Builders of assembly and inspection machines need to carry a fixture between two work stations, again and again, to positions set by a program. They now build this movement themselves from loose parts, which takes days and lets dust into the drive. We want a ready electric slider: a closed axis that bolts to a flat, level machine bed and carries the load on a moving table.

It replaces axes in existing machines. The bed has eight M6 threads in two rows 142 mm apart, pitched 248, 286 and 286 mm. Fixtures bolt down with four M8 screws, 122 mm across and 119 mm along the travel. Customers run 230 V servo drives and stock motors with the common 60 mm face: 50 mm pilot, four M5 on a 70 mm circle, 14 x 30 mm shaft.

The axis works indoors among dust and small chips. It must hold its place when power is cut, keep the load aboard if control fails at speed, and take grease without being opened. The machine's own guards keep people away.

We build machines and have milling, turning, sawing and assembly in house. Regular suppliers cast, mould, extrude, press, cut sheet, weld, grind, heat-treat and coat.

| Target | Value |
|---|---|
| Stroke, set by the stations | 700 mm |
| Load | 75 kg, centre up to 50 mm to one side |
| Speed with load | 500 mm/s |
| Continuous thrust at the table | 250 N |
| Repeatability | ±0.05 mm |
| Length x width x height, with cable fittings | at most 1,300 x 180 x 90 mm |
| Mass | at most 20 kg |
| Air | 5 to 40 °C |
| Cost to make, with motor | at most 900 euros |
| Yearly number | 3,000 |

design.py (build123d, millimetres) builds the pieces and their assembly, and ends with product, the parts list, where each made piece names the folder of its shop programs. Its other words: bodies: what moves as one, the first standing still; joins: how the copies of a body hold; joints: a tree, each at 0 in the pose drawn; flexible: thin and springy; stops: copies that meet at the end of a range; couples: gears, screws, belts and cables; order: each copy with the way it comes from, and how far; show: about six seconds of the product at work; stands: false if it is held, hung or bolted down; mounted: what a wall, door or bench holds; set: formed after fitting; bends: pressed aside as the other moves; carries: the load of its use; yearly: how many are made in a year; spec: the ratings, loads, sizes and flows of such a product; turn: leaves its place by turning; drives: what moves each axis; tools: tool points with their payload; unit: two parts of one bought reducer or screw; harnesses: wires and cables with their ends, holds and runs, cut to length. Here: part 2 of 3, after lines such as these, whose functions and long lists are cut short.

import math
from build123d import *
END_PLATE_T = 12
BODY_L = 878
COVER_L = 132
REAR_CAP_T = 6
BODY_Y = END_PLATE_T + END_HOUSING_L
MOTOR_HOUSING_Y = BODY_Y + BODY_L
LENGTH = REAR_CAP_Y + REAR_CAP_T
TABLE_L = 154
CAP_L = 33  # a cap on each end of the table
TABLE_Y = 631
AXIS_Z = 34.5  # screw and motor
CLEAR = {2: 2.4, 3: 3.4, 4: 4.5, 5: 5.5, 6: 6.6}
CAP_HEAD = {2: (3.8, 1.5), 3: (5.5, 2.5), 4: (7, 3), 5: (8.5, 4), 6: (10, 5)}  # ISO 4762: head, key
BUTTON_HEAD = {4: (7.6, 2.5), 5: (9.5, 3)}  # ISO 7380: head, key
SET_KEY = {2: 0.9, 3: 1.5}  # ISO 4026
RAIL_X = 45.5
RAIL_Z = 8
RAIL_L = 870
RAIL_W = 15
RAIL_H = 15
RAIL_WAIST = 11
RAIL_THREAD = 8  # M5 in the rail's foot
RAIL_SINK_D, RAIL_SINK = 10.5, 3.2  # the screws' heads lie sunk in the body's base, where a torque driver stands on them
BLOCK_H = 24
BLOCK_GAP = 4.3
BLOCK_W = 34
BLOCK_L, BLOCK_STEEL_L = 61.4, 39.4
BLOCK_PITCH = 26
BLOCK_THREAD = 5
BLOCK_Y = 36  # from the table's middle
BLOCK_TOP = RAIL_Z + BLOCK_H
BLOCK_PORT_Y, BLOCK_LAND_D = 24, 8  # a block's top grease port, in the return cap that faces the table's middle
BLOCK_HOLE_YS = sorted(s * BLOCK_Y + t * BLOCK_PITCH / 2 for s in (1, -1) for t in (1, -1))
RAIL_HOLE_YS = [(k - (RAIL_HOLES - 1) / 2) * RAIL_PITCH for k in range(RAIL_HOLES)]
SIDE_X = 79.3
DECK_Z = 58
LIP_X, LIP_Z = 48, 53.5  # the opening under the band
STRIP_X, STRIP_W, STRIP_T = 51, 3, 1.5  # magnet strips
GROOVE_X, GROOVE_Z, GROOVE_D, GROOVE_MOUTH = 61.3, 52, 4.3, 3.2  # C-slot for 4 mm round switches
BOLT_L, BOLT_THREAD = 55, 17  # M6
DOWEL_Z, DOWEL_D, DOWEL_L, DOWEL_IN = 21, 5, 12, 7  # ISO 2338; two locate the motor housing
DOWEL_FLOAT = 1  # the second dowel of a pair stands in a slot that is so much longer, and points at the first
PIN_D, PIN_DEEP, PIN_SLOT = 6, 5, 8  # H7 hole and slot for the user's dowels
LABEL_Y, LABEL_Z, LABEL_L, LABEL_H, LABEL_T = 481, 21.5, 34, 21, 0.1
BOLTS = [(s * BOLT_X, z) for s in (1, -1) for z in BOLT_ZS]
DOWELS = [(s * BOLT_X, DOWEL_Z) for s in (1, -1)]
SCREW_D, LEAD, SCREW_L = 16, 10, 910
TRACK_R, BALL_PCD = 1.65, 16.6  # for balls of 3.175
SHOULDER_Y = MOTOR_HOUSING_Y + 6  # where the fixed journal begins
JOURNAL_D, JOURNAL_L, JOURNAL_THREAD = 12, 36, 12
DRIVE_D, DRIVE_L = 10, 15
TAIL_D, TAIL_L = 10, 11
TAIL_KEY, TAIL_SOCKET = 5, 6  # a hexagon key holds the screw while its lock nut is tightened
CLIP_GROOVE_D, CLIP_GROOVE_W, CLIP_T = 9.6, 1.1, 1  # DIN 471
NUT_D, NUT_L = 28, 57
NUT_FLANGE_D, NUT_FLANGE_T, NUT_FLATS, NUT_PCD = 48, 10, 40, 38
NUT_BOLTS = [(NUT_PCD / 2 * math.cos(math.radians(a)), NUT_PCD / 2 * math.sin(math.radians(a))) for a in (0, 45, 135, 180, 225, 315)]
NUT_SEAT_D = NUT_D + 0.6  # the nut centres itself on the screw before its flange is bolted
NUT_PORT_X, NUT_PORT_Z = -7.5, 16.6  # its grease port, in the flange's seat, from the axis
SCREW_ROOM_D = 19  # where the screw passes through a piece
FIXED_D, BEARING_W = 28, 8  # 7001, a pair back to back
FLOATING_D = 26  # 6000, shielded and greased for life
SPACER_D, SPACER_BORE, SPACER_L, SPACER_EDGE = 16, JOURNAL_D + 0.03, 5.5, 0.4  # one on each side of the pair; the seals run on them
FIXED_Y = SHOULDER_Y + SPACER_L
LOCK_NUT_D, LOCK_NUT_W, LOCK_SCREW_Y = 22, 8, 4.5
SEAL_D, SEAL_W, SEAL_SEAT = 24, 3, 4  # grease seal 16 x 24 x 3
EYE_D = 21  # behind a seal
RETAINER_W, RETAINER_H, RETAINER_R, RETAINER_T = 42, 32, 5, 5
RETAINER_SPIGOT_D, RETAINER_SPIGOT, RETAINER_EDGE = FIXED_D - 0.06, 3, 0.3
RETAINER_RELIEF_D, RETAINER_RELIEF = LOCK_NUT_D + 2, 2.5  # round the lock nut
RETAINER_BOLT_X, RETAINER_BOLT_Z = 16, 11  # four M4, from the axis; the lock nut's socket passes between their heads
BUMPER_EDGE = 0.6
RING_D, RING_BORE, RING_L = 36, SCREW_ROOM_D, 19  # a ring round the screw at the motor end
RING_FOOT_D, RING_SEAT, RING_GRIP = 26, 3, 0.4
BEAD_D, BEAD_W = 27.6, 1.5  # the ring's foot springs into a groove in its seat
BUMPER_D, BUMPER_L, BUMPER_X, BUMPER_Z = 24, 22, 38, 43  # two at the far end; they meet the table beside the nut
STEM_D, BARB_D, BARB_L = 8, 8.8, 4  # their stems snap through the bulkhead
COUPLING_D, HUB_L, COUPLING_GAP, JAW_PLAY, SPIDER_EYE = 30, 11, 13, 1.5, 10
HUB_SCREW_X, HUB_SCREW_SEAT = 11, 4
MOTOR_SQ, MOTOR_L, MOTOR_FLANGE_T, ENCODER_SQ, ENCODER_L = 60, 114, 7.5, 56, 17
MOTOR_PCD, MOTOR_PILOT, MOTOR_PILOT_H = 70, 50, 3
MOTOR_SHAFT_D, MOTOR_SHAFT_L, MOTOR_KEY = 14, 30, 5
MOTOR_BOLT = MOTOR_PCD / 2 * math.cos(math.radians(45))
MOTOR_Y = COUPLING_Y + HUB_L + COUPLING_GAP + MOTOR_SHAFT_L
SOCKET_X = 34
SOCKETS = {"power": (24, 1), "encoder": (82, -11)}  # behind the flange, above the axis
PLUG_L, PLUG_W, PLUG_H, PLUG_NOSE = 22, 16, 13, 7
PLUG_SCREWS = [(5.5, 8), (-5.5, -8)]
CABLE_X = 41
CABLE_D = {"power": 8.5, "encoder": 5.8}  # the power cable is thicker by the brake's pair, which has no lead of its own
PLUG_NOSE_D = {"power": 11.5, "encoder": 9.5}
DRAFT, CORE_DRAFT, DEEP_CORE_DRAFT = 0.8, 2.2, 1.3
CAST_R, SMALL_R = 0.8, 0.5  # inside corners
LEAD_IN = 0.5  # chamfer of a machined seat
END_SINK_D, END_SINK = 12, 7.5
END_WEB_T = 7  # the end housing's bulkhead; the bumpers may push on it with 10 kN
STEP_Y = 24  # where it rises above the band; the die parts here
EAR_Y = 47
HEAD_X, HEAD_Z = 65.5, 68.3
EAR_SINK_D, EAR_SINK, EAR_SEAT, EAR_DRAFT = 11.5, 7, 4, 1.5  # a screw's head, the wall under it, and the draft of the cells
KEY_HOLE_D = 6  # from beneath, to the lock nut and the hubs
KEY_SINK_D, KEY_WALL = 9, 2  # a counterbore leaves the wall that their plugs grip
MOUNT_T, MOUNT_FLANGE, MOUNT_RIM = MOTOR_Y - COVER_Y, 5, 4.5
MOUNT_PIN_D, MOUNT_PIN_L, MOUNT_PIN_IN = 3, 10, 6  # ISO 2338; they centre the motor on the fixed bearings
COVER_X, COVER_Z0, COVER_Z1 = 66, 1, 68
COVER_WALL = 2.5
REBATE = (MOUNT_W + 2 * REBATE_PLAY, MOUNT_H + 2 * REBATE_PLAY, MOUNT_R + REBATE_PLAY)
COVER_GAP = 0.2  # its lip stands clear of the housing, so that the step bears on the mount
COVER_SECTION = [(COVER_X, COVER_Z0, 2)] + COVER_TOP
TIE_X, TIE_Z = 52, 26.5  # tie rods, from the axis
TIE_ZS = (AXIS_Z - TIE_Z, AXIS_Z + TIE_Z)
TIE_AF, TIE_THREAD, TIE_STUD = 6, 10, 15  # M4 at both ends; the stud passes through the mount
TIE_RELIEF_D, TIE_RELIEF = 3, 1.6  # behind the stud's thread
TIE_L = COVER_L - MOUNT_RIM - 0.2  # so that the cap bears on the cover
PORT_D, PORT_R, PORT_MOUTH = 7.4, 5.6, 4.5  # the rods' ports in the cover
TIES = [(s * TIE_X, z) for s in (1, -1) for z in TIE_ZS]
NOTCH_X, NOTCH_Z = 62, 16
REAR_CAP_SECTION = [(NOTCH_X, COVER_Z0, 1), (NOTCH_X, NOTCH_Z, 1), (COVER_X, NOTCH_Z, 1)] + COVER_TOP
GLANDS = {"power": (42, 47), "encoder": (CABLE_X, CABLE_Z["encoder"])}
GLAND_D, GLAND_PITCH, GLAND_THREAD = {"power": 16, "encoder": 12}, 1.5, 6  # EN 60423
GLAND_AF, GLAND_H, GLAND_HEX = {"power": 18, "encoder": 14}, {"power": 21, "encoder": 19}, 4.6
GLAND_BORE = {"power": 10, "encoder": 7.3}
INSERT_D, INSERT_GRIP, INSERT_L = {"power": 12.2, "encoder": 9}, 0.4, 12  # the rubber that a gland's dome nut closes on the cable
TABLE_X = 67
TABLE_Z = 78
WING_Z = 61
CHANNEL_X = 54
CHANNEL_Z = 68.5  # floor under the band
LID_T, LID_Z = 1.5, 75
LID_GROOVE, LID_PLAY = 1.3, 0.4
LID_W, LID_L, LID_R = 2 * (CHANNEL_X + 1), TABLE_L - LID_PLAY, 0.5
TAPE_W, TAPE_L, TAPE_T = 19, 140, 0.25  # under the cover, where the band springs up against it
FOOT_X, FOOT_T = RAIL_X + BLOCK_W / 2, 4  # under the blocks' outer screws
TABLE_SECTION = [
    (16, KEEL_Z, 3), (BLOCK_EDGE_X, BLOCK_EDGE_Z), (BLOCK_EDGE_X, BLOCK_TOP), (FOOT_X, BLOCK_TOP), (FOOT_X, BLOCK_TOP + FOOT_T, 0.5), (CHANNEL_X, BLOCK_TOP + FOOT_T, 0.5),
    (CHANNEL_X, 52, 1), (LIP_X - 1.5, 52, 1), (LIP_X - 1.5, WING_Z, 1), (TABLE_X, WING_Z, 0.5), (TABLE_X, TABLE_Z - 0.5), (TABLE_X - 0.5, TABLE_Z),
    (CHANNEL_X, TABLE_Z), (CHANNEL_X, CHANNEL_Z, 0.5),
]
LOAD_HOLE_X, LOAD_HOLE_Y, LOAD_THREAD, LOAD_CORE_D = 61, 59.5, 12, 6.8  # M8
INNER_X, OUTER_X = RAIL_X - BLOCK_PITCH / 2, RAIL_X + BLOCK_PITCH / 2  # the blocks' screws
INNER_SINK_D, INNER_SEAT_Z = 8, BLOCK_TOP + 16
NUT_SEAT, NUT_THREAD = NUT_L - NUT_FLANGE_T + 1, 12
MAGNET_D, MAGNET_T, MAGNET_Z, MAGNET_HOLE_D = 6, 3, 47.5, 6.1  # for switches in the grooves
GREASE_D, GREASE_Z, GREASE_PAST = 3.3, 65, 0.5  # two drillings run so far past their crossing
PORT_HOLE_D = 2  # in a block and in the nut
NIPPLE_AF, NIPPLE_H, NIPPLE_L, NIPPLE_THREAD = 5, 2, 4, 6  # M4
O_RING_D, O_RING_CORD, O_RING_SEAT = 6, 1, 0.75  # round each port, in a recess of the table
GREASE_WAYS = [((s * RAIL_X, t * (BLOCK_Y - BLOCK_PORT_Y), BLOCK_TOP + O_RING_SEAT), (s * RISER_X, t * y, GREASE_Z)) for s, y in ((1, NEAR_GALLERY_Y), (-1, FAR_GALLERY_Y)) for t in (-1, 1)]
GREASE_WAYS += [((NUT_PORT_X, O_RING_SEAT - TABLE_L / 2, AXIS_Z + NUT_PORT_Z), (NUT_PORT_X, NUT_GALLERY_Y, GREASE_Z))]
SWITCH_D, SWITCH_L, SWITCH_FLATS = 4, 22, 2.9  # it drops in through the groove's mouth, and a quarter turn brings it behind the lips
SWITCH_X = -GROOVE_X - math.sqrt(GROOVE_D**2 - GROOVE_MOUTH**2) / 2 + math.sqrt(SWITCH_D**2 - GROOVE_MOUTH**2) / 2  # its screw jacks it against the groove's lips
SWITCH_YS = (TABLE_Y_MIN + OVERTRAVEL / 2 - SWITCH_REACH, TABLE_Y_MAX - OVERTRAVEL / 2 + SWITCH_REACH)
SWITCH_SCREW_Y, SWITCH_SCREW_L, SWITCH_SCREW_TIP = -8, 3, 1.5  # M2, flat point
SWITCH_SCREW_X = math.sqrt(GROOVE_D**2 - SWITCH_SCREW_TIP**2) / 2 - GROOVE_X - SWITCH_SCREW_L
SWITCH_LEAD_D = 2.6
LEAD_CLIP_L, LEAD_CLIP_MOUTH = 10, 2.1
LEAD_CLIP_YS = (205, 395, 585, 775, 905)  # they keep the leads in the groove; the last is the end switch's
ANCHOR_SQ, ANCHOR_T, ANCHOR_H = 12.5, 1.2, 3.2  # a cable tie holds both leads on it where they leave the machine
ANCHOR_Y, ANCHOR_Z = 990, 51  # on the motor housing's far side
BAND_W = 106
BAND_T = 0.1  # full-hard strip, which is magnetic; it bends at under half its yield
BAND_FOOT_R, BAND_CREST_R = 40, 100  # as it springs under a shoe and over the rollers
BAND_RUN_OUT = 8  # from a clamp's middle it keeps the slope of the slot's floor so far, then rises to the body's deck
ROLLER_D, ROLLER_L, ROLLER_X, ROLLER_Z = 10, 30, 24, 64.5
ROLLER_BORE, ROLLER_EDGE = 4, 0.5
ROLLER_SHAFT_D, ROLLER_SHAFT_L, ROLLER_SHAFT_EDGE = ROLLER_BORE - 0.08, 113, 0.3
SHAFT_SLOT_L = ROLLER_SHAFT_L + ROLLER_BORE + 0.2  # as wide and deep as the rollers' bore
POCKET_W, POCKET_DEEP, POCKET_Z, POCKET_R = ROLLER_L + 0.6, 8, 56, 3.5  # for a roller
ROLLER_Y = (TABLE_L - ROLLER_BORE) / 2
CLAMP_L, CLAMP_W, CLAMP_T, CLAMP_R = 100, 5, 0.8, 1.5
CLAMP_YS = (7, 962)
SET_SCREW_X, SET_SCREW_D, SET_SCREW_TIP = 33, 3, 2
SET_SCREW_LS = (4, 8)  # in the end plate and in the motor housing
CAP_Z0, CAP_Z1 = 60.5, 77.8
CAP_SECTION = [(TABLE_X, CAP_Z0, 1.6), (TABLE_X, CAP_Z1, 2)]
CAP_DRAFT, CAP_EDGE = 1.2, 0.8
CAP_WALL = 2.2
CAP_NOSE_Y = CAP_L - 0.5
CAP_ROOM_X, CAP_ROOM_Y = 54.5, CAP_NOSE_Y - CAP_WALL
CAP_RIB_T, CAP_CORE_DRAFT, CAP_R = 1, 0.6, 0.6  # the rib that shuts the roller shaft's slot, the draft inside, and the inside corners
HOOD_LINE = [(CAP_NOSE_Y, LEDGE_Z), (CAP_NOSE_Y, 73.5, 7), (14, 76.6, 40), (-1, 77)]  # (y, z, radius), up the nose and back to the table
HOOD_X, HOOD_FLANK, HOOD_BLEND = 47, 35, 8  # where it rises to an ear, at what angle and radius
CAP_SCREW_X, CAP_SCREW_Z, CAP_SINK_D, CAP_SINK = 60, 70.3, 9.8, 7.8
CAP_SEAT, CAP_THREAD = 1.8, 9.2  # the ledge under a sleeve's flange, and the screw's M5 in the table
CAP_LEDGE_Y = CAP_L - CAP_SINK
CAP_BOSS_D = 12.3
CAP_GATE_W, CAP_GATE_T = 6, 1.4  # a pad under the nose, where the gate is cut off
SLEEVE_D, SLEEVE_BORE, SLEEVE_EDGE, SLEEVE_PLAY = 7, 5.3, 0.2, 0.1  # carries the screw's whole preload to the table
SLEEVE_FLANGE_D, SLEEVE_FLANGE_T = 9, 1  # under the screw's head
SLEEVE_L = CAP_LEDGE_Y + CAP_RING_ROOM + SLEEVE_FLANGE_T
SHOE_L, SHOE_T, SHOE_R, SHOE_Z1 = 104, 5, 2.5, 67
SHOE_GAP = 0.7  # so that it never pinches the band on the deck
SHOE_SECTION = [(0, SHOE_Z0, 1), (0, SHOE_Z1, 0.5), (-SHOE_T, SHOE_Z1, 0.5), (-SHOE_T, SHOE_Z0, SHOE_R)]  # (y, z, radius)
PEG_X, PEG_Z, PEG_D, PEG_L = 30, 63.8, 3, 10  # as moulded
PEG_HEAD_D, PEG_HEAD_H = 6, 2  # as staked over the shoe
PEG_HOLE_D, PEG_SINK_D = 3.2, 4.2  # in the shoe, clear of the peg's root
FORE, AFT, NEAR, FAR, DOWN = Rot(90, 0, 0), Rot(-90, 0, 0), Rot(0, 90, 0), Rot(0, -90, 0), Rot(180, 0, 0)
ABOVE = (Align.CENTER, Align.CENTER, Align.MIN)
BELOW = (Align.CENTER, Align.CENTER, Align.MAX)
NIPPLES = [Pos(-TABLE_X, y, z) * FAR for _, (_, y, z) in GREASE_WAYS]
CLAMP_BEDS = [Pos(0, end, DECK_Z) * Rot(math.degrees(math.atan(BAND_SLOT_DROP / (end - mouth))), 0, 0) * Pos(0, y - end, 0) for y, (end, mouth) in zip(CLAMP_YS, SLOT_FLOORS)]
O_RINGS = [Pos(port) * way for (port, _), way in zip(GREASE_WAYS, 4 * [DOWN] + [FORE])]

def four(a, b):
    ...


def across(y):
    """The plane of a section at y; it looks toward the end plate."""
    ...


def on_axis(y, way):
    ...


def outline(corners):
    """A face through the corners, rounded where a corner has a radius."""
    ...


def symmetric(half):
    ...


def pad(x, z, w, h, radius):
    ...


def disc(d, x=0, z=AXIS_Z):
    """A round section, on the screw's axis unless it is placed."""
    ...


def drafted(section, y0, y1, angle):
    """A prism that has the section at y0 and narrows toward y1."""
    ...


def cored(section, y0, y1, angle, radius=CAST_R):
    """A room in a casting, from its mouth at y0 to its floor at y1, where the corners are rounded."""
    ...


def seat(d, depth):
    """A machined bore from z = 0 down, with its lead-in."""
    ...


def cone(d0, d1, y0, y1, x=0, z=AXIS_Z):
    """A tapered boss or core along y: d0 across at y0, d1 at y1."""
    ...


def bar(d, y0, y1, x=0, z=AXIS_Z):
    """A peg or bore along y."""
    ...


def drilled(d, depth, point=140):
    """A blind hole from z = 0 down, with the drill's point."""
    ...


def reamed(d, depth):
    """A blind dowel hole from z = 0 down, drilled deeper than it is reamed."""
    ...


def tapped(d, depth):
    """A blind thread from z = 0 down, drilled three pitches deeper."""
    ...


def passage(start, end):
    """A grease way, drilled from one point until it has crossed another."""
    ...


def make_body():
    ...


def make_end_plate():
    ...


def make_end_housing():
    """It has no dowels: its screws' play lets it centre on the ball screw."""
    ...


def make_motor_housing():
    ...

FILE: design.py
def cover_section():
    side, floor, roof = COVER_X - COVER_WALL, COVER_Z0 + COVER_WALL, COVER_Z1 - COVER_WALL
    lower, upper = [  # ports for the tie rods
        [(TIE_X - PORT_R, wall, 1), (TIE_X - PORT_R, tip, 5), (TIE_X + PORT_R, tip, 5), (TIE_X + PORT_R, wall, 1)]
        for wall, tip in ((floor, TIE_ZS[0] + PORT_R), (roof, TIE_ZS[1] - PORT_R))
    ]
    flank = [(NOTCH_X - 1, floor, 1), (NOTCH_X - 1, NOTCH_Z + 1, 1), (side, NOTCH_Z + 1, 1), (side, roof, 2.5)]  # thicker behind the rear cap's notch
    with BuildSketch() as section:
        add(symmetric(COVER_SECTION))
        add(symmetric(lower + flank + upper[::-1]), mode=Mode.SUBTRACT)
        with Locations(*TIES):
            Circle(PORT_D / 2, mode=Mode.SUBTRACT)
        with Locations((TIE_X, AXIS_Z), (-TIE_X, AXIS_Z)):
            Rectangle(PORT_MOUTH, 2 * TIE_Z, mode=Mode.SUBTRACT)
    return section.sketch


def make_motor_cover():
    with BuildPart() as cover:
        extrude(across(COVER_L) * cover_section(), amount=COVER_L - COVER_GAP)
        extrude(across(MOUNT_RIM) * pad(0, AXIS_Z, *REBATE), amount=MOUNT_RIM, mode=Mode.SUBTRACT)  # takes the mount's flange
    return cover.part


def make_tie_rod():
    """Along z from its shoulder on the motor mount."""
    root, crest = TIE_RELIEF_D / 2, 4 / 2
    with BuildPart() as rod:
        with BuildSketch():
            RegularPolygon(TIE_AF / 2, 6, major_radius=False)
        extrude(amount=TIE_L)
        with BuildSketch(Plane.XZ):  # the stud, with its thread relief
            Polygon((0, -TIE_STUD), (root, -TIE_STUD), (crest, crest - root - TIE_STUD), (crest, -TIE_RELIEF), (root, -TIE_RELIEF), (root, 0), (0, 0), align=None)
        revolve(axis=Axis.Z)
        with Locations((0, 0, TIE_L)):
            add(tapped(4, TIE_THREAD), mode=Mode.SUBTRACT)
    return rod.part


def make_rear_cap():
    with BuildPart() as cap:
        with BuildSketch(across(REAR_CAP_T)):
            add(symmetric(REAR_CAP_SECTION))
            with Locations(*TIES):
                Circle(CLEAR[4] / 2, mode=Mode.SUBTRACT)
            for name, place in GLANDS.items():  # M16 x 1.5 and M12 x 1.5
                with Locations(place):
                    Circle(GLAND_D[name] / 2, mode=Mode.SUBTRACT)
        extrude(amount=REAR_CAP_T)
    return cap.part


def make_bearing_retainer():
    """Along z from its face on the outer ring."""
    with BuildPart() as retainer:
        with BuildSketch(Plane.XY.offset(RETAINER_SPIGOT)):
            RectangleRounded(RETAINER_W, RETAINER_H, RETAINER_R)
        extrude(amount=RETAINER_T)
        Cylinder(RETAINER_SPIGOT_D / 2, RETAINER_SPIGOT, align=ABOVE)
        Hole(EYE_D / 2)
        Cylinder(SEAL_D / 2, SEAL_SEAT, align=ABOVE, mode=Mode.SUBTRACT)
        chamfer(retainer.edges().group_by(Axis.Z)[0], RETAINER_EDGE)
        with Locations((0, 0, RETAINER_SPIGOT + RETAINER_T)):
            Cylinder(RETAINER_RELIEF_D / 2, RETAINER_RELIEF, align=BELOW, mode=Mode.SUBTRACT)
        with Locations(*four(RETAINER_BOLT_X, RETAINER_BOLT_Z)):
            Hole(CLEAR[4] / 2)
    return retainer.part


def ring(outside, bore, length, edge):
    with BuildPart() as sleeve:
        Cylinder(outside / 2, length, align=ABOVE)
        chamfer(sleeve.edges().filter_by(GeomType.CIRCLE), edge)
        Hole(bore / 2)
    return sleeve.part


def make_bearing_spacer():
    return ring(SPACER_D, SPACER_BORE, SPACER_L, SPACER_EDGE)


def make_ring_bumper():
    """Along z from the face that it stands on; its foot lies below."""
    with BuildPart() as bumper:
        Cylinder(RING_D / 2, RING_L, align=ABOVE)
        with Locations((0, 0, -RING_SEAT)):
            Cylinder((RING_FOOT_D + RING_GRIP) / 2, RING_SEAT, align=ABOVE)
            Cylinder(BEAD_D / 2, BEAD_W, align=ABOVE)
        rims = bumper.edges().filter_by(GeomType.CIRCLE).sort_by(Axis.Z)
        chamfer([rims[0], rims[-1]], BUMPER_EDGE)
        Hole(RING_BORE / 2)
    return bumper.part


def make_stem_bumper():
    """Along z from the face that it stands on; its barbed stem lies below."""
    with BuildPart() as bumper:
        Cylinder(BUMPER_D / 2, BUMPER_L, align=ABOVE)
        chamfer(bumper.edges().sort_by(Axis.Z)[-1], BUMPER_EDGE)
        Cylinder(STEM_D / 2, END_WEB_T, align=BELOW)
        with BuildSketch(Plane.XZ):
            with Locations((0, -END_WEB_T)):
                Polygon((0, 0), (0, -BARB_L), (STEM_D / 2 - 1, -BARB_L), (BARB_D / 2, -BUMPER_EDGE), (BARB_D / 2, 0), align=None)
        revolve(axis=Axis.Z)
    return bumper.part


# ---- Table and band


def table_section():
    with BuildSketch() as section:
        add(symmetric(TABLE_SECTION))
        with Locations((0, LID_Z + (LID_T + LID_PLAY) / 2)):
            Rectangle(2 * (CHANNEL_X + LID_GROOVE), LID_T + LID_PLAY, mode=Mode.SUBTRACT)
        with Locations((0, AXIS_Z)):
            Circle(SCREW_ROOM_D / 2, mode=Mode.SUBTRACT)
    return section.sketch


def make_table():
    end = TABLE_L / 2
    with BuildPart() as table:
        extrude(across(end) * table_section(), amount=TABLE_L)
        add(on_axis(-end, FORE) * seat(NUT_SEAT_D, NUT_SEAT), mode=Mode.SUBTRACT)  # nut housing 16
        with Locations(*[Pos(x, -end, AXIS_Z + z) * FORE for x, z in NUT_BOLTS]):
            add(tapped(5, NUT_THREAD), mode=Mode.SUBTRACT)
        with Locations(*[(x, y, TABLE_Z) for x, y in four(LOAD_HOLE_X, LOAD_HOLE_Y)]):
            CounterBoreHole(LOAD_CORE_D / 2, 8 / 2, LOAD_THREAD, TABLE_Z - WING_Z)
        add(Pos(LOAD_HOLE_X, 0, TABLE_Z) * reamed(PIN_D, PIN_DEEP), mode=Mode.SUBTRACT)
        with BuildSketch(Plane.XY.offset(TABLE_Z)):
            with Locations((-LOAD_HOLE_X, 0)):
                SlotOverall(PIN_D + DOWEL_FLOAT, PIN_D)
        extrude(amount=-PIN_DEEP, mode=Mode.SUBTRACT)
        chamfer(table.edges().group_by(Axis.Z)[-1].filter_by(lambda e: abs(e.center().Y) < PIN_D and e.length < TABLE_L / 2), LEAD_IN)  # of the dowel hole and slot
        with Locations(*[(s * OUTER_X, y, TABLE_Z) for s in (1, -1) for y in BLOCK_HOLE_YS]):  # the key passes through the strip
            Hole(CLEAR[4] / 2)
        with Locations(*[(s * INNER_X, y, CHANNEL_Z) for s in (1, -1) for y in BLOCK_HOLE_YS]):
            CounterBoreHole(CLEAR[4] / 2, INNER_SINK_D / 2, CHANNEL_Z - INNER_SEAT_Z)
        for turn in (Rot(0, 0, 0), Rot(0, 0, 180)):
            with BuildSketch(Plane(turn * across(-end).location)):  # the roller shaft's slot
                with Locations((0, ROLLER_Z)):
                    SlotOverall(SHAFT_SLOT_L, ROLLER_BORE)
            extrude(amount=-ROLLER_BORE, mode=Mode.SUBTRACT)
            with BuildSketch(Plane(turn * across(-end).location)):  # the rollers' pockets
                with Locations(*[(s * ROLLER_X, CHANNEL_Z) for s in (1, -1)]):
                    RectangleRounded(POCKET_W, 2 * (CHANNEL_Z - POCKET_Z), POCKET_R)
            extrude(amount=-POCKET_DEEP, mode=Mode.SUBTRACT)
            with Locations(*[turn * Pos(s * CAP_SCREW_X, -end, CAP_SCREW_Z) * FORE for s in (1, -1)]):
                add(tapped(5, CAP_THREAD), mode=Mode.SUBTRACT)
            with Locations(turn * Pos(CHANNEL_X, 0, MAGNET_Z) * NEAR):
                add(drilled(MAGNET_HOLE_D, MAGNET_T), mode=Mode.SUBTRACT)
        for port, knee in GREASE_WAYS:
            add([passage((-TABLE_X, *knee[1:]), knee), passage(port, knee)], mode=Mode.SUBTRACT)
        with Locations(*NIPPLES):
            Cylinder(4 / 2, NIPPLE_THREAD, align=BELOW, mode=Mode.SUBTRACT)
        with Locations(*O_RINGS):
            Cylinder(O_RING_D / 2, O_RING_SEAT, align=ABOVE, mode=Mode.SUBTRACT)
    return table.part


def make_table_cover():
    with BuildPart() as cover:
        with BuildSketch():
            RectangleRounded(LID_W, LID_L, LID_R)
        extrude(amount=LID_T)
    return cover.part


def hood_saddle(depth):
    """The hollow between a cap's ears, whose floor is the hood; sunk by a wall's depth, it gives the hood's underside."""
    flank, y = Vector(TABLE_X - HOOD_X, 0).rotate(Axis.Z, HOOD_FLANK), CAP_NOSE_Y - depth
    with BuildPart() as saddle:
        with BuildLine(Plane.YZ) as path:
            FilletPolyline(*[c[:2] for c in HOOD_LINE], radius=[c[2] for c in HOOD_LINE[1:-1]])
        with BuildSketch(Plane.XY.offset(HOOD_LINE[0][1])):
            add(symmetric([(HOOD_X, y, HOOD_BLEND), (HOOD_X + flank.X, y + flank.Y)]))
        sweep(path=path.wire())
    return saddle.part


def saddle_rims(block):
    """The edges that the saddle has just left along the ears."""
    return block.edges(Select.NEW).filter_by(lambda e: e.center().Y > 0.1 and e.center().Z > CAP_Z0 + 1)


def cap_room(x0, x1):
    """A hollow from the table to the cap's front wall, open beneath."""
    roof = CAP_Z1 - CAP_WALL
    return drafted(pad((x0 + x1) / 2, (LIP_Z + roof) / 2, abs(x1 - x0), roof - LIP_Z, 2 * CAP_R), 0, CAP_L - CAP_WALL, CAP_CORE_DRAFT)


def hood_room():
    """Under the hood, round the band's slope; the screws' bosses bulge into it."""
    with BuildPart() as room:
        add(cap_room(-CAP_ROOM_X, CAP_ROOM_X))
        add([cored(disc(CAP_BOSS_D, s * CAP_SCREW_X, CAP_SCREW_Z), CAP_L, CAP_LEDGE_Y - CAP_SEAT, CAP_CORE_DRAFT, CAP_SEAT) for s in (1, -1)], mode=Mode.SUBTRACT)
        fillet(room.edges(Select.NEW).filter_by(lambda e: e.center().Y < CAP_ROOM_Y), 2 * CAP_R)
        fillet(room.edges().group_by(Axis.Y)[-1], CAST_R)
        add(hood_saddle(CAP_WALL), mode=Mode.SUBTRACT)
        fillet(saddle_rims(room), SMALL_R)
    return room.part


def ear_room(s):
    """Between the rib and the side wall of the near (1) or far (-1) ear; the screw's boss hangs from its roof."""
    seat = CAP_LEDGE_Y - CAP_SEAT
    with BuildSketch() as boss:
        SlotCenterPoint((s * CAP_SCREW_X, CAP_Z1), (s * CAP_SCREW_X, CAP_SCREW_Z), CAP_BOSS_D)
    with BuildPart() as room:
        add(cap_room(s * (CAP_ROOM_X + CAP_RIB_T), s * (TABLE_X - CAP_WALL)))
        add(cored(boss.sketch, CAP_L, seat, CAP_CORE_DRAFT, CAP_SEAT), mode=Mode.SUBTRACT)
        fillet(room.edges().group_by(Axis.Y)[-1] + room.edges(Select.NEW), CAP_R)
    return room.part


def table_cap_moulding():
    """A hood over the band's slope, blended into two ears; it is drawn from its mould along y."""
    with BuildPart() as cap:
        add(drafted(symmetric(CAP_SECTION), 0, CAP_L, CAP_DRAFT))
        fillet(cap.edges().group_by(Axis.Y)[-1], CAP_EDGE)
        add(hood_saddle(0), mode=Mode.SUBTRACT)
        fillet(saddle_rims(cap), SMALL_R)
        add([hood_room(), ear_room(1), ear_room(-1)], mode=Mode.SUBTRACT)
        for x in (CAP_SCREW_X, -CAP_SCREW_X):
            add(cone(SLEEVE_D + SLEEVE_PLAY, SLEEVE_D + 2 * SLEEVE_PLAY, CAP_LEDGE_Y - CAP_SEAT, CAP_LEDGE_Y, x, CAP_SCREW_Z), mode=Mode.SUBTRACT)
            add(cored(disc(CAP_SINK_D, x, CAP_SCREW_Z), CAP_L, CAP_LEDGE_Y, CAP_CORE_DRAFT, SMALL_R), mode=Mode.SUBTRACT)
        add([cone(PEG_D, PEG_D - 0.2, CAP_ROOM_Y + 0.5, CAP_ROOM_Y - PEG_L, s * PEG_X, PEG_Z) for s in (1, -1)])  # pegs for the shoe
        fillet(cap.edges(Select.NEW), CAP_R)
        with Locations((0, CAP_ROOM_Y + CAP_GATE_T / 2, CAP_Z0)):
            Box(CAP_GATE_W, CAP_GATE_T, CAP_WALL, align=ABOVE)
    return cap.part


def make_table_cap():
    """With the shoe on, the pegs' tails are staked down to round heads."""
    y, dome = CAP_ROOM_Y - SHOE_T, PEG_HEAD_D**2 / 8 / PEG_HEAD_H + PEG_HEAD_H / 2
    with BuildPart() as head:
        with Locations((0, 0, PEG_HEAD_H - dome)):
            Sphere(dome)
        split(bisect_by=Plane.XY)
    with BuildPart() as cap:
        add(table_cap_moulding())
        add([bar(PEG_HEAD_D, y - PEG_L, y, s * PEG_X, PEG_Z) for s in (1, -1)], mode=Mode.SUBTRACT)
        with Locations(*[Pos(s * PEG_X, y, PEG_Z) * FORE for s in (1, -1)]):
            add(head.part)
    return cap.part


def make_cap_sleeve():
    """Along z from its foot on the table."""
    with BuildPart() as sleeve:
        Cylinder(SLEEVE_D / 2, SLEEVE_L, align=ABOVE)
        with Locations((0, 0, SLEEVE_L)):
            Cylinder(SLEEVE_FLANGE_D / 2, SLEEVE_FLANGE_T, align=BELOW)
        rims = sleeve.edges().filter_by(GeomType.CIRCLE).sort_by(Axis.Z)
        chamfer([rims[0], rims[-1]], SLEEVE_EDGE)
        Hole(SLEEVE_BORE / 2)
    return sleeve.part


def make_band_shoe():
    """Lays the band back on its magnets; y = 0 lies against the cap's wall."""
    with BuildPart() as shoe:
        extrude(Plane.YZ * outline(SHOE_SECTION), amount=SHOE_L / 2, both=True)
        with Locations(*[Pos(s * PEG_X, 0, PEG_Z) * AFT for s in (1, -1)]):
            CounterSinkHole(PEG_HOLE_D / 2, PEG_SINK_D / 2, counter_sink_angle=90)
    return shoe.part


def make_band_roller():
    return ring(ROLLER_D, ROLLER_BORE, ROLLER_L, ROLLER_EDGE)


def pin(d, length, edge):
    with BuildPart() as rod:
        Cylinder(d / 2, length, align=ABOVE)
        chamfer(rod.edges().filter_by(GeomType.CIRCLE), edge)
    return rod.part


def make_roller_shaft():
    return pin(ROLLER_SHAFT_D, ROLLER_SHAFT_L, ROLLER_SHAFT_EDGE)


def arc_run(radius, rise):
    """How far an arc runs from where it is level until it has risen so much."""
    return math.sqrt(rise * (2 * radius - rise))

def band_path():
    """Corners (y, z, radius) of the band's middle plane, with the table as drawn: on the slots' floors, under the shoes, over the rollers and along the slide tapes."""
    top, both = LID_Z - TAPE_T - BAND_T, BAND_FOOT_R + BAND_CREST_R
    crest = ROLLER_Y - arc_run(BAND_CREST_R - (BAND_T + ROLLER_D) / 2, top - ROLLER_Z - ROLLER_D / 2)
    foot = TABLE_L / 2 + CAP_ROOM_Y - SHOE_T + SHOE_R + arc_run(BAND_FOOT_R - BAND_T / 2 - SHOE_R, SHOE_GAP)
    centres = (foot - crest, both - top + DECK_Z)
    half_slope = (math.atan2(*centres) - math.acos(both / math.hypot(*centres))) / 2
    slope = [(crest + BAND_CREST_R * math.tan(half_slope), top, BAND_CREST_R), (foot - BAND_FOOT_R * math.tan(half_slope), DECK_Z, BAND_FOOT_R)]
    hump = [(TABLE_Y + s * y, z, radius) for s in (-1, 1) for y, z, radius in slope[::s]]
    ends = []
    for bed, inward, deck_y in zip(CLAMP_BEDS, (1, -1), (BODY_Y, MOTOR_HOUSING_Y)):
        tip, low = [(bed * Pos(0, inward * y, 0)).position for y in (-CLAMP_W / 2, BAND_RUN_OUT)]
        ends.append([(tip.Y, tip.Z, 0), (low.Y, low.Z, BAND_CREST_R), (deck_y - inward * 1.5, DECK_Z, BAND_CREST_R)])
    return [(y, z + BAND_T / 2, radius) for y, z, radius in ends[0] + hump + ends[1][::-1]]


def make_seal_band():
    corners = band_path()
    with BuildPart() as band:
        with BuildLine(Plane.YZ) as path:
            FilletPolyline(*[c[:2] for c in corners], radius=[c[2] for c in corners[1:-1]])
        with BuildSketch(Plane(path.wire() @ 0, x_dir=(1, 0, 0), z_dir=path.wire() % 0)):
            Rectangle(BAND_W, BAND_T)
        sweep(path=path.wire())
    return band.part


def make_band_clamp():
    with BuildPart() as clamp:
        with BuildSketch():
            RectangleRounded(CLAMP_L, CLAMP_W, CLAMP_R)
        extrude(amount=CLAMP_T)
    return clamp.part


# ---- Bought parts


def make_cap_screw(d, length):
    head, key = CAP_HEAD[d]
    with BuildPart() as screw:
        Cylinder(head / 2, d, align=ABOVE)
        Cylinder(d / 2, length, align=BELOW)
        rims = screw.edges().filter_by(GeomType.CIRCLE).sort_by(Axis.Z)
        chamfer([rims[0], rims[-1]], d / 10)
        with BuildSketch(Plane.XY.offset(d)):
            RegularPolygon(key / 2, 6, major_radius=False)
        extrude(amount=-0.55 * d, mode=Mode.SUBTRACT)
    return screw.part


def make_button_screw(d, length):
    head, key = BUTTON_HEAD[d]
    rim, crown = (head / 2, 0.08 * d), (0.39 * d, 0.55 * d)
    with BuildPart() as screw:
        with BuildSketch(Plane.XZ):
            with BuildLine():
                Polyline(crown, (0, crown[1]), (0, -length), (d / 2, -length), (d / 2, 0), (head / 2, 0), rim)
                RadiusArc(crown, rim, d)
            make_face()
        revolve(axis=Axis.Z)
        chamfer(screw.edges().filter_by(GeomType.CIRCLE).sort_by(Axis.Z)[0], d / 8)
        with BuildSketch(Plane.XY.offset(crown[1])):
            RegularPolygon(key / 2, 6, major_radius=False)
        extrude(amount=-0.35 * d, mode=Mode.SUBTRACT)
    return screw.part


def make_set_screw(d, length):
    with BuildPart() as screw:
        Cylinder(d / 2, length, align=BELOW)
        chamfer(screw.edges().group_by(Axis.Z)[0], d / 8)
        with BuildSketch():
            RegularPolygon(SET_KEY[d] / 2, 6, major_radius=False)
        extrude(amount=-0.4 * length, mode=Mode.SUBTRACT)
    return screw.part


def make_dowel():
    return pin(DOWEL_D, DOWEL_L, 0.5)


def make_mount_dowel():
    return pin(MOUNT_PIN_D, MOUNT_PIN_L, 0.3)


def make_sensor_magnet():
    return pin(MAGNET_D, MAGNET_T, 0.2)


def make_limit_switch():
    """Along y about its sensing point. One flat faces the groove's mouth, toward -x, and its lead leaves toward +y."""
    with BuildPart() as switch:
        with BuildSketch(Plane.XZ):
            Circle(SWITCH_D / 2)
            Rectangle(SWITCH_FLATS, SWITCH_D, mode=Mode.INTERSECT)
        extrude(amount=SWITCH_L / 2, both=True)
        with Locations(Pos(0, SWITCH_SCREW_Y, 0) * NEAR):
            Hole(2 / 2)
        with Locations((-SWITCH_FLATS / 2, -SWITCH_SCREW_Y, 0)):  # window of its lamp
            Box(0.4, 3, 1.6, mode=Mode.SUBTRACT)
    return switch.part


def make_lead_clip():
    """A C along y that springs into the groove, open toward -x."""
    with BuildPart() as clip:
        with BuildSketch(Plane.XZ):
            Circle(GROOVE_D / 2)
            Circle(SWITCH_LEAD_D / 2, mode=Mode.SUBTRACT)
            Rectangle(GROOVE_D, LEAD_CLIP_MOUTH, align=(Align.MAX, Align.CENTER), mode=Mode.SUBTRACT)
        extrude(amount=LEAD_CLIP_L / 2, both=True)
    return clip.part


def make_tie_anchor():
    """Its adhesive face lies on z = 0; the tie passes under the bridge along x."""
    with BuildPart() as anchor:
        with BuildSketch():
            RectangleRounded(ANCHOR_SQ, ANCHOR_SQ, 1.5)
        extrude(amount=ANCHOR_T)
        Box(4, 7, ANCHOR_H, align=ABOVE)
        with Locations((0, 0, ANCHOR_T)):
            Box(ANCHOR_SQ, 3.2, 1.2, align=ABOVE, mode=Mode.SUBTRACT)
    return anchor.part


def make_hole_plug():
    """Its head seats on z = 0; four barbed fingers point down."""
    shank, barb = KEY_HOLE_D / 2 - 0.05, KEY_HOLE_D / 2 + 0.3
    with BuildPart() as plug:
        with BuildSketch(Plane.XZ):
            add(outline([(0, 0), (shank - 1, 0), (shank - 1, -7), (shank - 0.5, -7), (barb, -KEY_WALL - 0.5), (shank, -KEY_WALL), (shank, 0), (4.25, 0), (4.25, 1.5, 0.5), (0, 1.5)]))
        revolve(axis=Axis.Z)
        with Locations((0, 0, -0.8)):
            with PolarLocations(shank, 4):
                Box(3, 1.2, 7, align=BELOW, mode=Mode.SUBTRACT)
    return plug.part


def make_magnet_strip():
    with BuildPart() as strip:
        Box(STRIP_W, BODY_L - 1, STRIP_T, align=BELOW)
    return strip.part


def make_slide_tape():
    with BuildPart() as tape:
        Box(TAPE_W, TAPE_L, TAPE_T, align=BELOW)
    return tape.part


def make_label():
    with BuildPart() as label:
        with BuildSketch():
            RectangleRounded(LABEL_H, LABEL_L, 1)
        extrude(amount=LABEL_T)
    return label.part


def rail_section(play):
    side, waist = RAIL_W / 2 + play, RAIL_WAIST / 2 + play
    return symmetric([(side - 0.5, 0), (side, 0.5), (side, 6.8), (waist, 8.7), (waist, 10.2), (side, 12), (side, RAIL_H - 0.8 + play), (side - 0.8, RAIL_H + play)])


def make_guide_rail():
    with BuildPart() as rail:
        extrude(across(0) * rail_section(0), amount=RAIL_L / 2, both=True)
        with Locations(*[Pos(0, y, 0) * DOWN for y in RAIL_HOLE_YS]):
            add(tapped(5, RAIL_THREAD), mode=Mode.SUBTRACT)
    return rail.part


def make_guide_block():
    with BuildPart() as block:
        with Locations((0, 0, BLOCK_GAP)):
            Box(BLOCK_W, BLOCK_STEEL_L, BLOCK_H - BLOCK_GAP, align=ABOVE)
            chamfer(block.edges().filter_by(Axis.Y).group_by(Axis.Z)[-1], 0.5)
            Box(BLOCK_W - 1, BLOCK_L - 3, BLOCK_H - BLOCK_GAP - 1, align=ABOVE)  # ball return caps
            Box(BLOCK_W - 2, BLOCK_L, BLOCK_H - BLOCK_GAP - 1.5, align=ABOVE)  # end seals
        with Locations((0, -BLOCK_PORT_Y, BLOCK_H)):  # top grease port
            Cylinder(BLOCK_LAND_D / 2, 1, align=BELOW)
            Hole(PORT_HOLE_D / 2)
        extrude(across(0) * rail_section(0.05), amount=BLOCK_L, both=True, mode=Mode.SUBTRACT)
        with Locations(*[(x, y, BLOCK_H) for x, y in four(BLOCK_PITCH / 2, BLOCK_PITCH / 2)]):
            Cylinder(4 / 2, BLOCK_THREAD, align=BELOW, mode=Mode.SUBTRACT)
    return block.part


def make_ball_screw():
    """Along z from the shoulder at the fixed bearings."""
    with BuildPart() as track:  # one right-hand turn
        with BuildLine():
            turn = Helix(LEAD, LEAD, BALL_PCD / 2)
        with BuildSketch(Plane(turn @ 0, x_dir=(1, 0, 0), z_dir=turn % 0)):
            Circle(TRACK_R)
        sweep(path=turn, is_frenet=True)
    with BuildPart() as screw:
        add(pin(SCREW_D, SCREW_L, 0.8), rotation=(0, 0, 90))
        Cylinder(JOURNAL_D / 2, JOURNAL_L, align=BELOW)
        Cylinder(DRIVE_D / 2, JOURNAL_L + DRIVE_L, align=BELOW)
        Cylinder(TAIL_D / 2, SCREW_L + TAIL_L, align=ABOVE)
        rims = screw.edges().filter_by(GeomType.CIRCLE).sort_by(Axis.Z)
        chamfer([rims[0], rims[-1]], 0.5)
        for z, d, width in ((SCREW_L + BEARING_W, CLIP_GROOVE_D, CLIP_GROOVE_W), (JOURNAL_THREAD - JOURNAL_L, JOURNAL_D - 1.4, 1.5)):  # circlip groove, thread relief
            with BuildSketch(Plane.XY.offset(z)):
                Circle(SCREW_D / 2)
                Circle(d / 2, mode=Mode.SUBTRACT)
            extrude(amount=width, mode=Mode.SUBTRACT)
        with BuildSketch(Plane.XY.offset(SCREW_L + TAIL_L)):
            RegularPolygon(TAIL_KEY / 2, 6, major_radius=False)
        extrude(amount=-TAIL_SOCKET, mode=Mode.SUBTRACT)
        with Locations(*[(0, 0, (k - 0.5) * LEAD) for k in range(SCREW_L // LEAD + 1)]):
            add(track.part, mode=Mode.SUBTRACT)
    return screw.part


def make_ball_nut():
    """Along z from the flange's seat, which has the grease port; -y is up."""
    with BuildPart() as nut:
        Cylinder(NUT_FLANGE_D / 2, NUT_FLANGE_T, align=BELOW)
        Box(NUT_FLANGE_D, NUT_FLATS, NUT_FLANGE_T, align=BELOW, mode=Mode.INTERSECT)
        with Locations(*NUT_BOLTS):
            Hole(CLEAR[5] / 2)
        Cylinder(NUT_D / 2, NUT_L - NUT_FLANGE_T, align=ABOVE)
        chamfer(nut.edges().filter_by(GeomType.CIRCLE).sort_by(Axis.Z)[-1], 0.8)
        Hole(SCREW_D / 2)
        with Locations((0, 0, -NUT_FLANGE_T), (0, 0, NUT_L - NUT_FLANGE_T)):  # wipers, a little sunk
            Cylinder(SCREW_D / 2 + 2, 2, mode=Mode.SUBTRACT)
        port = Vector(NUT_PORT_X, -NUT_PORT_Z)
        with Locations(port):
            add(drilled(PORT_HOLE_D, NUT_FLANGE_T / 2 + GREASE_PAST), mode=Mode.SUBTRACT)
        with Locations(Plane((0, 0, -NUT_FLANGE_T / 2), z_dir=-port)):
            add(drilled(PORT_HOLE_D - 0.5, port.length), mode=Mode.SUBTRACT)
    return nut.part


def make_grease_nipple():
    with BuildPart() as nipple:
        Cylinder(4 / 2, NIPPLE_L, align=BELOW)
        chamfer(nipple.edges().sort_by(Axis.Z)[0], 0.4)
        with BuildSketch():
            RegularPolygon(NIPPLE_AF / 2, 6, major_radius=False)
        extrude(amount=NIPPLE_H)
        with Locations((0, 0, NIPPLE_H)):  # the cup for a pointed nozzle
            Cone(0.8, 2, 1, align=BELOW, mode=Mode.SUBTRACT)
        Hole(0.6)
    return nipple.part


def make_o_ring(outside):
    """As free; its recess squeezes it by a fifth to a quarter."""
    with BuildPart() as o_ring:
        Torus((outside - O_RING_CORD) / 2, O_RING_CORD / 2)
    return o_ring.part


def make_cable_gland(name):
    """Body and dome nut, tightened; the shoulder seats on z = 0."""
    with BuildPart() as gland:
        Cylinder(GLAND_AF[name] / 2 - 0.3, GLAND_H[name], align=ABOVE)
        fillet(gland.edges().sort_by(Axis.Z)[-1], 2.5)
        Cylinder(GLAND_D[name] / 2, GLAND_THREAD, align=BELOW)
        chamfer(gland.edges().sort_by(Axis.Z)[0], 0.7)
        with BuildSketch(Plane.XY, Plane.XY.offset(GLAND_HEX + 2)):
            RegularPolygon(GLAND_AF[name] / 2, 6, major_radius=False)
        extrude(amount=GLAND_HEX)
        Hole(GLAND_BORE[name] / 2)
        with Locations((0, 0, GLAND_HEX)):
            Cylinder(INSERT_D[name] / 2, INSERT_L, align=ABOVE, mode=Mode.SUBTRACT)
    return gland.part


def make_gland_insert(name):
    return ring(INSERT_D[name], CABLE_D[name] - INSERT_GRIP, INSERT_L, 0.3)


def make_fixed_bearing_outer():
    """7001, with the ring's back on z = 0."""
    mean, ball = (JOURNAL_D + FIXED_D) / 4, 4.8
    with BuildPart() as race:
        add(ring(FIXED_D, 2 * mean + 0.4 * ball, BEARING_W, 0.3))
        with Locations((0, 0, BEARING_W / 2)):
            Torus(mean, 0.51 * ball, mode=Mode.SUBTRACT)
            Cylinder(mean + 0.47 * ball, BEARING_W, align=ABOVE, mode=Mode.SUBTRACT)
    return race.part


def make_fixed_bearing_inner():
    mean, ball = (JOURNAL_D + FIXED_D) / 4, 4.8
    with BuildPart() as race:
        add(ring(2 * mean - 0.6 * ball, JOURNAL_D, BEARING_W, 0.2))
        with Locations((0, 0, BEARING_W / 2)):
            with PolarLocations(mean, 10, 18):
                Sphere(ball / 2)
    return race.part


def make_grease_seal():
    """Its back lies on z = 0, and its lip points along +z, to the grease."""
    shaft, bore = SPACER_D / 2, SEAL_D / 2
    with BuildPart() as seal:
        with BuildSketch(Plane.XZ):
            add(outline([(shaft + 0.8, 0), (bore - 0.3, 0), (bore, 0.5), (bore, SEAL_W), (bore - 1, SEAL_W), (bore - 1, 1), (shaft + 1.4, 1), (shaft + 0.7, SEAL_W - 0.2), (shaft, SEAL_W - 0.6), (shaft, SEAL_W - 0.9)]))
        revolve(axis=Axis.Z)
    return seal.part


def make_floating_bearing_outer():
    return ring(FLOATING_D, 15.6, BEARING_W, 0.3)


def make_floating_bearing_inner():
    return ring(15.1, TAIL_D, BEARING_W, 0.1)


def make_lock_nut():
    with BuildPart() as nut:
        Cylinder(LOCK_NUT_D / 2, LOCK_NUT_W, align=ABOVE)
        chamfer(nut.edges().group_by(Axis.Z)[0], 2.5)
        Hole(JOURNAL_D / 2)
        with PolarLocations(LOCK_NUT_D / 2, 4, 45):  # slots as on a KM1 nut, for its socket
            Box(4, 3, 3 * LOCK_NUT_W, mode=Mode.SUBTRACT)
        with Locations(*[Rot(0, 0, a) * Pos(LOCK_NUT_D / 2, 0, LOCK_SCREW_Y) * NEAR for a in (90, 270)]):  # locking screws, a little sunk
            Cylinder(2, 2, mode=Mode.SUBTRACT)
            Cylinder(1, 4, mode=Mode.SUBTRACT)
    return nut.part


def make_circlip():
    inner = CLIP_GROOVE_D / 2
    with BuildPart() as clip:
        with BuildSketch():
            with Locations((0, 0.35)):
                Circle(inner + 1.45)
            with Locations((0, -5.5)):
                RectangleRounded(8.4, 4.6, 1)
            Circle(inner, mode=Mode.SUBTRACT)
            Rectangle(2.4, 10, align=(Align.CENTER, Align.MAX), mode=Mode.SUBTRACT)
            with Locations((2.7, -6), (-2.7, -6)):
                Circle(0.75, mode=Mode.SUBTRACT)
        extrude(amount=CLIP_T)
    return clip.part


def sectors(count, start, inner, play):
    """Jaws or spider legs round the coupling's axis."""
    reach = COUPLING_D * math.tan(math.radians(22.5 - play))
    with BuildSketch() as star:
        with PolarLocations(0, count, start):
            Polygon((0, 0), (COUPLING_D, -reach), (COUPLING_D, reach), align=None)
        Circle(COUPLING_D / 2, mode=Mode.INTERSECT)
        Circle(inner, mode=Mode.SUBTRACT)
    return star.sketch


def clamp_hub(bore, jaws_at, head_side, key):
    """Along z from its outer face, slit toward +x; the clamp screw's head lies toward head_side in y."""
    with BuildPart() as hub:
        Cylinder(COUPLING_D / 2, HUB_L, align=ABOVE)
        Hole(bore / 2)
        Box(COUPLING_D, 1, HUB_L, align=(Align.MIN, Align.CENTER, Align.MIN), mode=Mode.SUBTRACT)
        if key:
            Box(bore / 2 + 2.3, key, HUB_L, align=(Align.MAX, Align.CENTER, Align.MIN), mode=Mode.SUBTRACT)
        extrude(Plane.XY.offset(HUB_L) * sectors(2, jaws_at, SPIDER_EYE / 2 + 3, 0), amount=COUPLING_GAP - JAW_PLAY)
        with Locations(Pos(HUB_SCREW_X, head_side * HUB_SCREW_SEAT, HUB_L / 2) * (AFT if head_side > 0 else FORE)):
            Cylinder(3, COUPLING_D, align=ABOVE, mode=Mode.SUBTRACT)
            Cylinder(CLEAR[3] / 2, HUB_SCREW_SEAT, align=BELOW, mode=Mode.SUBTRACT)
            Cylinder(3 / 2, COUPLING_D, align=BELOW, mode=Mode.SUBTRACT)
    return hub.part


def make_screw_hub():
    return clamp_hub(DRIVE_D, 45, 1, 0)


def make_motor_hub():
    return clamp_hub(MOTOR_SHAFT_D, 45, -1, MOTOR_KEY)


def make_coupling_spider():
    with BuildPart() as spider:
        extrude(sectors(4, 0, SPIDER_EYE / 2, 0), amount=COUPLING_GAP - 2 * JAW_PLAY)
        Cylinder(SPIDER_EYE / 2 + 2.7, COUPLING_GAP - 2 * JAW_PLAY, align=ABOVE)
        Hole(SPIDER_EYE / 2)
    return spider.part


def plug_seat(name):
    """A socket's face on the motor, in the motor's coordinates; its y points to the rear."""
    back, up = SOCKETS[name]
    return Plane(origin=(SOCKET_X, up, -back), x_dir=(0, -1, 0), z_dir=(1, 0, 0)).location


def make_motor_case():
    """The flange's face on z = 0, the body below it, the sockets toward +x."""
    with BuildPart() as case:
        Box(MOTOR_SQ, MOTOR_SQ, MOTOR_L - ENCODER_L, align=BELOW)
        chamfer(case.edges().filter_by(Axis.Z), 3.5)
        Box(ENCODER_SQ, ENCODER_SQ, MOTOR_L, align=BELOW)
        with BuildSketch(Plane.XY.offset(-MOTOR_FLANGE_T)):  # room for the screws
            with Locations(*four(MOTOR_SQ / 2, MOTOR_SQ / 2)):
                RectangleRounded(21, 21, 5)
        extrude(amount=-MOTOR_L, mode=Mode.SUBTRACT)
        Cylinder(MOTOR_PILOT / 2, MOTOR_PILOT_H, align=ABOVE)
        with Locations(*four(MOTOR_BOLT, MOTOR_BOLT)):
            Hole(CLEAR[5] / 2)
        for name in SOCKETS:
            with Locations(plug_seat(name)):
                Box(PLUG_W, PLUG_L, 6, align=BELOW)
                with Locations(*PLUG_SCREWS):
                    Cylinder(2 / 2, 4, align=BELOW, mode=Mode.SUBTRACT)
        with Locations((0, 0, MOTOR_PILOT_H)):
            Cylinder(MOTOR_SHAFT_D / 2 + 0.1, MOTOR_L - ENCODER_L, align=BELOW, mode=Mode.SUBTRACT)
    return case.part


def make_motor_shaft():
    with BuildPart() as shaft:
        with Locations((0, 0, -90)):
            add(pin(MOTOR_SHAFT_D, 90 + MOTOR_SHAFT_L, 0.5))
        with Locations((-MOTOR_SHAFT_D / 2, 0, 19)):  # key
            Box(4, MOTOR_KEY, 20)
    return shaft.part


def make_plug(name):
    """An angled plug on z = 0; its cable leaves toward +y."""
    with BuildPart() as plug:
        Box(PLUG_W, PLUG_L, PLUG_H, align=ABOVE)
        fillet(plug.edges().filter_by(Axis.Z), 1.5)
        add(cone(PLUG_NOSE_D[name], PLUG_NOSE_D[name] - 1, PLUG_L / 2, PLUG_L / 2 + PLUG_NOSE, 0, CABLE_X - SOCKET_X))
        with Locations(*PLUG_SCREWS):
            Hole(CLEAR[2] / 2)
    return plug.part


# ---- Places
MOTOR_AT = on_axis(MOTOR_Y, FORE)
GLAND_AT = {name: Pos(x, LENGTH, z) * AFT for name, (x, z) in GLANDS.items()}
NUT_Y = TABLE_Y - TABLE_L / 2
ANCHOR_AT = Pos(-HEAD_X, MOTOR_HOUSING_Y + STEP_Y, ANCHOR_Z) * Rot(0, 0, -DRAFT) * Pos(0, ANCHOR_Y - MOTOR_HOUSING_Y - STEP_Y, 0) * FAR
BODY_MIDDLE = BODY_Y + BODY_L / 2
TABLE_ENDS = [Pos(0, TABLE_Y, 0) * Rot(0, 0, a) * Pos(0, TABLE_L / 2, 0) for a in (180, 0)]
BLOCKS = [(x, TABLE_Y + y) for x, y in four(RAIL_X, BLOCK_Y)]
ROLLERS = [(x, TABLE_Y + y) for y, x in four(-ROLLER_Y, ROLLER_X)]
CLAMP_TOPS = [max((bed * Pos(0, s * SET_SCREW_TIP / 2, BAND_T + CLAMP_T)).position.Z for s in (1, -1)) for bed in CLAMP_BEDS]
SET_SCREWS = [[Pos(s * SET_SCREW_X, y, z + length) for s in (1, -1)] for y, z, length in zip(CLAMP_YS, CLAMP_TOPS, SET_SCREW_LS)]

if __name__ == "__main__":
    rail, block, strip, dowel, magnet = make_guide_rail(), make_guide_block(), make_magnet_strip(), make_dowel(), make_sensor_magnet()
    cap, shoe, roller, roller_shaft, clamp = make_table_cap(), make_band_shoe(), make_band_roller(), make_roller_shaft(), make_band_clamp()
    bumper, outer_ring, inner_ring, tape = make_stem_bumper(), make_fixed_bearing_outer(), make_fixed_bearing_inner(), make_slide_tape()
    set_screw, long_set_screw = [make_set_screw(SET_SCREW_D, length) for length in SET_SCREW_LS]
    screws = {size: make_cap_screw(*size) for size in ((2, 16), (3, 10), (4, 8), (4, 16), (4, 20), (5, 20), (5, 35), (6, BOLT_L))}
    tie_rod, cover_screw, rail_screw, hole_plug = make_tie_rod(), make_button_screw(4, 12), make_button_screw(5, 12), make_hole_plug()
    switch, switch_screw, lead_clip = make_limit_switch(), make_set_screw(2, SWITCH_SCREW_L), make_lead_clip()
    spacer, seal, mount_dowel, sleeve = make_bearing_spacer(), make_grease_seal(), make_mount_dowel(), make_cap_sleeve()
    nipple, o_ring, cap_ring = make_grease_nipple(), make_o_ring(O_RING_D), make_o_ring(SLEEVE_D + 2 * O_RING_CORD)
    pair = [on_axis(FIXED_Y + BEARING_W, way) for way in (FORE, AFT)]
    assembly = Compound(children=[
        Pos(0, BODY_Y, 0) * make_body(),  # Body-1
        Pos(0, 0, 0) * make_end_plate(),  # End plate-1
        Pos(0, END_PLATE_T, 0) * make_end_housing(),  # End housing-1
        Pos(0, MOTOR_HOUSING_Y, 0) * make_motor_housing(),  # Motor housing-1
        *[Pos(x, END_SINK, z) * FORE * screws[6, BOLT_L] for x, z in BOLTS],  # Housing screw
        *[Pos(x, MOTOR_HOUSING_Y + EAR_Y - EAR_SINK, z) * AFT * screws[6, BOLT_L] for x, z in BOLTS],  # Housing screw
        *[Pos(x, MOTOR_HOUSING_Y - DOWEL_IN, z) * AFT * dowel for x, z in DOWELS],  # Dowel
        Pos(SIDE_X, LABEL_Y, LABEL_Z) * NEAR * make_label(),  # Label-1
        *[Pos(s * RAIL_X, BODY_MIDDLE, RAIL_Z) * rail for s in (1, -1)],  # Guide rail
        *[Pos(s * RAIL_X, BODY_MIDDLE + y, RAIL_SINK) * DOWN * rail_screw for s in (1, -1) for y in RAIL_HOLE_YS],  # Rail screw
        *[Pos(x, y, RAIL_Z) * Rot(0, 0, 0 if y > TABLE_Y else 180) * block for x, y in BLOCKS],  # Guide block
        Pos(0, TABLE_Y, 0) * make_table(),  # Table-1
        *[Pos(s * OUTER_X, TABLE_Y + y, BLOCK_TOP + FOOT_T) * screws[4, 8] for s in (1, -1) for y in BLOCK_HOLE_YS],  # Outer block screw
        *[Pos(s * INNER_X, TABLE_Y + y, INNER_SEAT_Z) * screws[4, 20] for s in (1, -1) for y in BLOCK_HOLE_YS],  # Inner block screw
        *[Pos(0, TABLE_Y, 0) * Rot(0, 0, a) * Pos(CHANNEL_X - MAGNET_T, 0, MAGNET_Z) * NEAR * magnet for a in (0, 180)],  # Sensor magnet
        *[Pos(SWITCH_X, y, GROOVE_Z) * switch for y in SWITCH_YS],  # Limit switch
        *[Pos(SWITCH_SCREW_X, y + SWITCH_SCREW_Y, GROOVE_Z) * FAR * switch_screw for y in SWITCH_YS],  # Switch screw
        *[Pos(-GROOVE_X, y, GROOVE_Z) * lead_clip for y in LEAD_CLIP_YS],  # Lead clip
        ANCHOR_AT * make_tie_anchor(),  # Tie anchor-1
        on_axis(SHOULDER_Y, FORE) * make_ball_screw(),  # Ball screw-1
        on_axis(NUT_Y, AFT) * make_ball_nut(),  # Ball nut-1
        *[Pos(x, NUT_Y - NUT_FLANGE_T, AXIS_Z + z) * FORE * screws[5, 20] for x, z in NUT_BOLTS],  # Nut screw
        *[Pos(0, TABLE_Y, 0) * place * nipple for place in NIPPLES],  # Grease nipple
        *[Pos(0, TABLE_Y, 0) * place * Pos(0, 0, O_RING_SEAT / 2) * o_ring for place in O_RINGS],  # O-ring
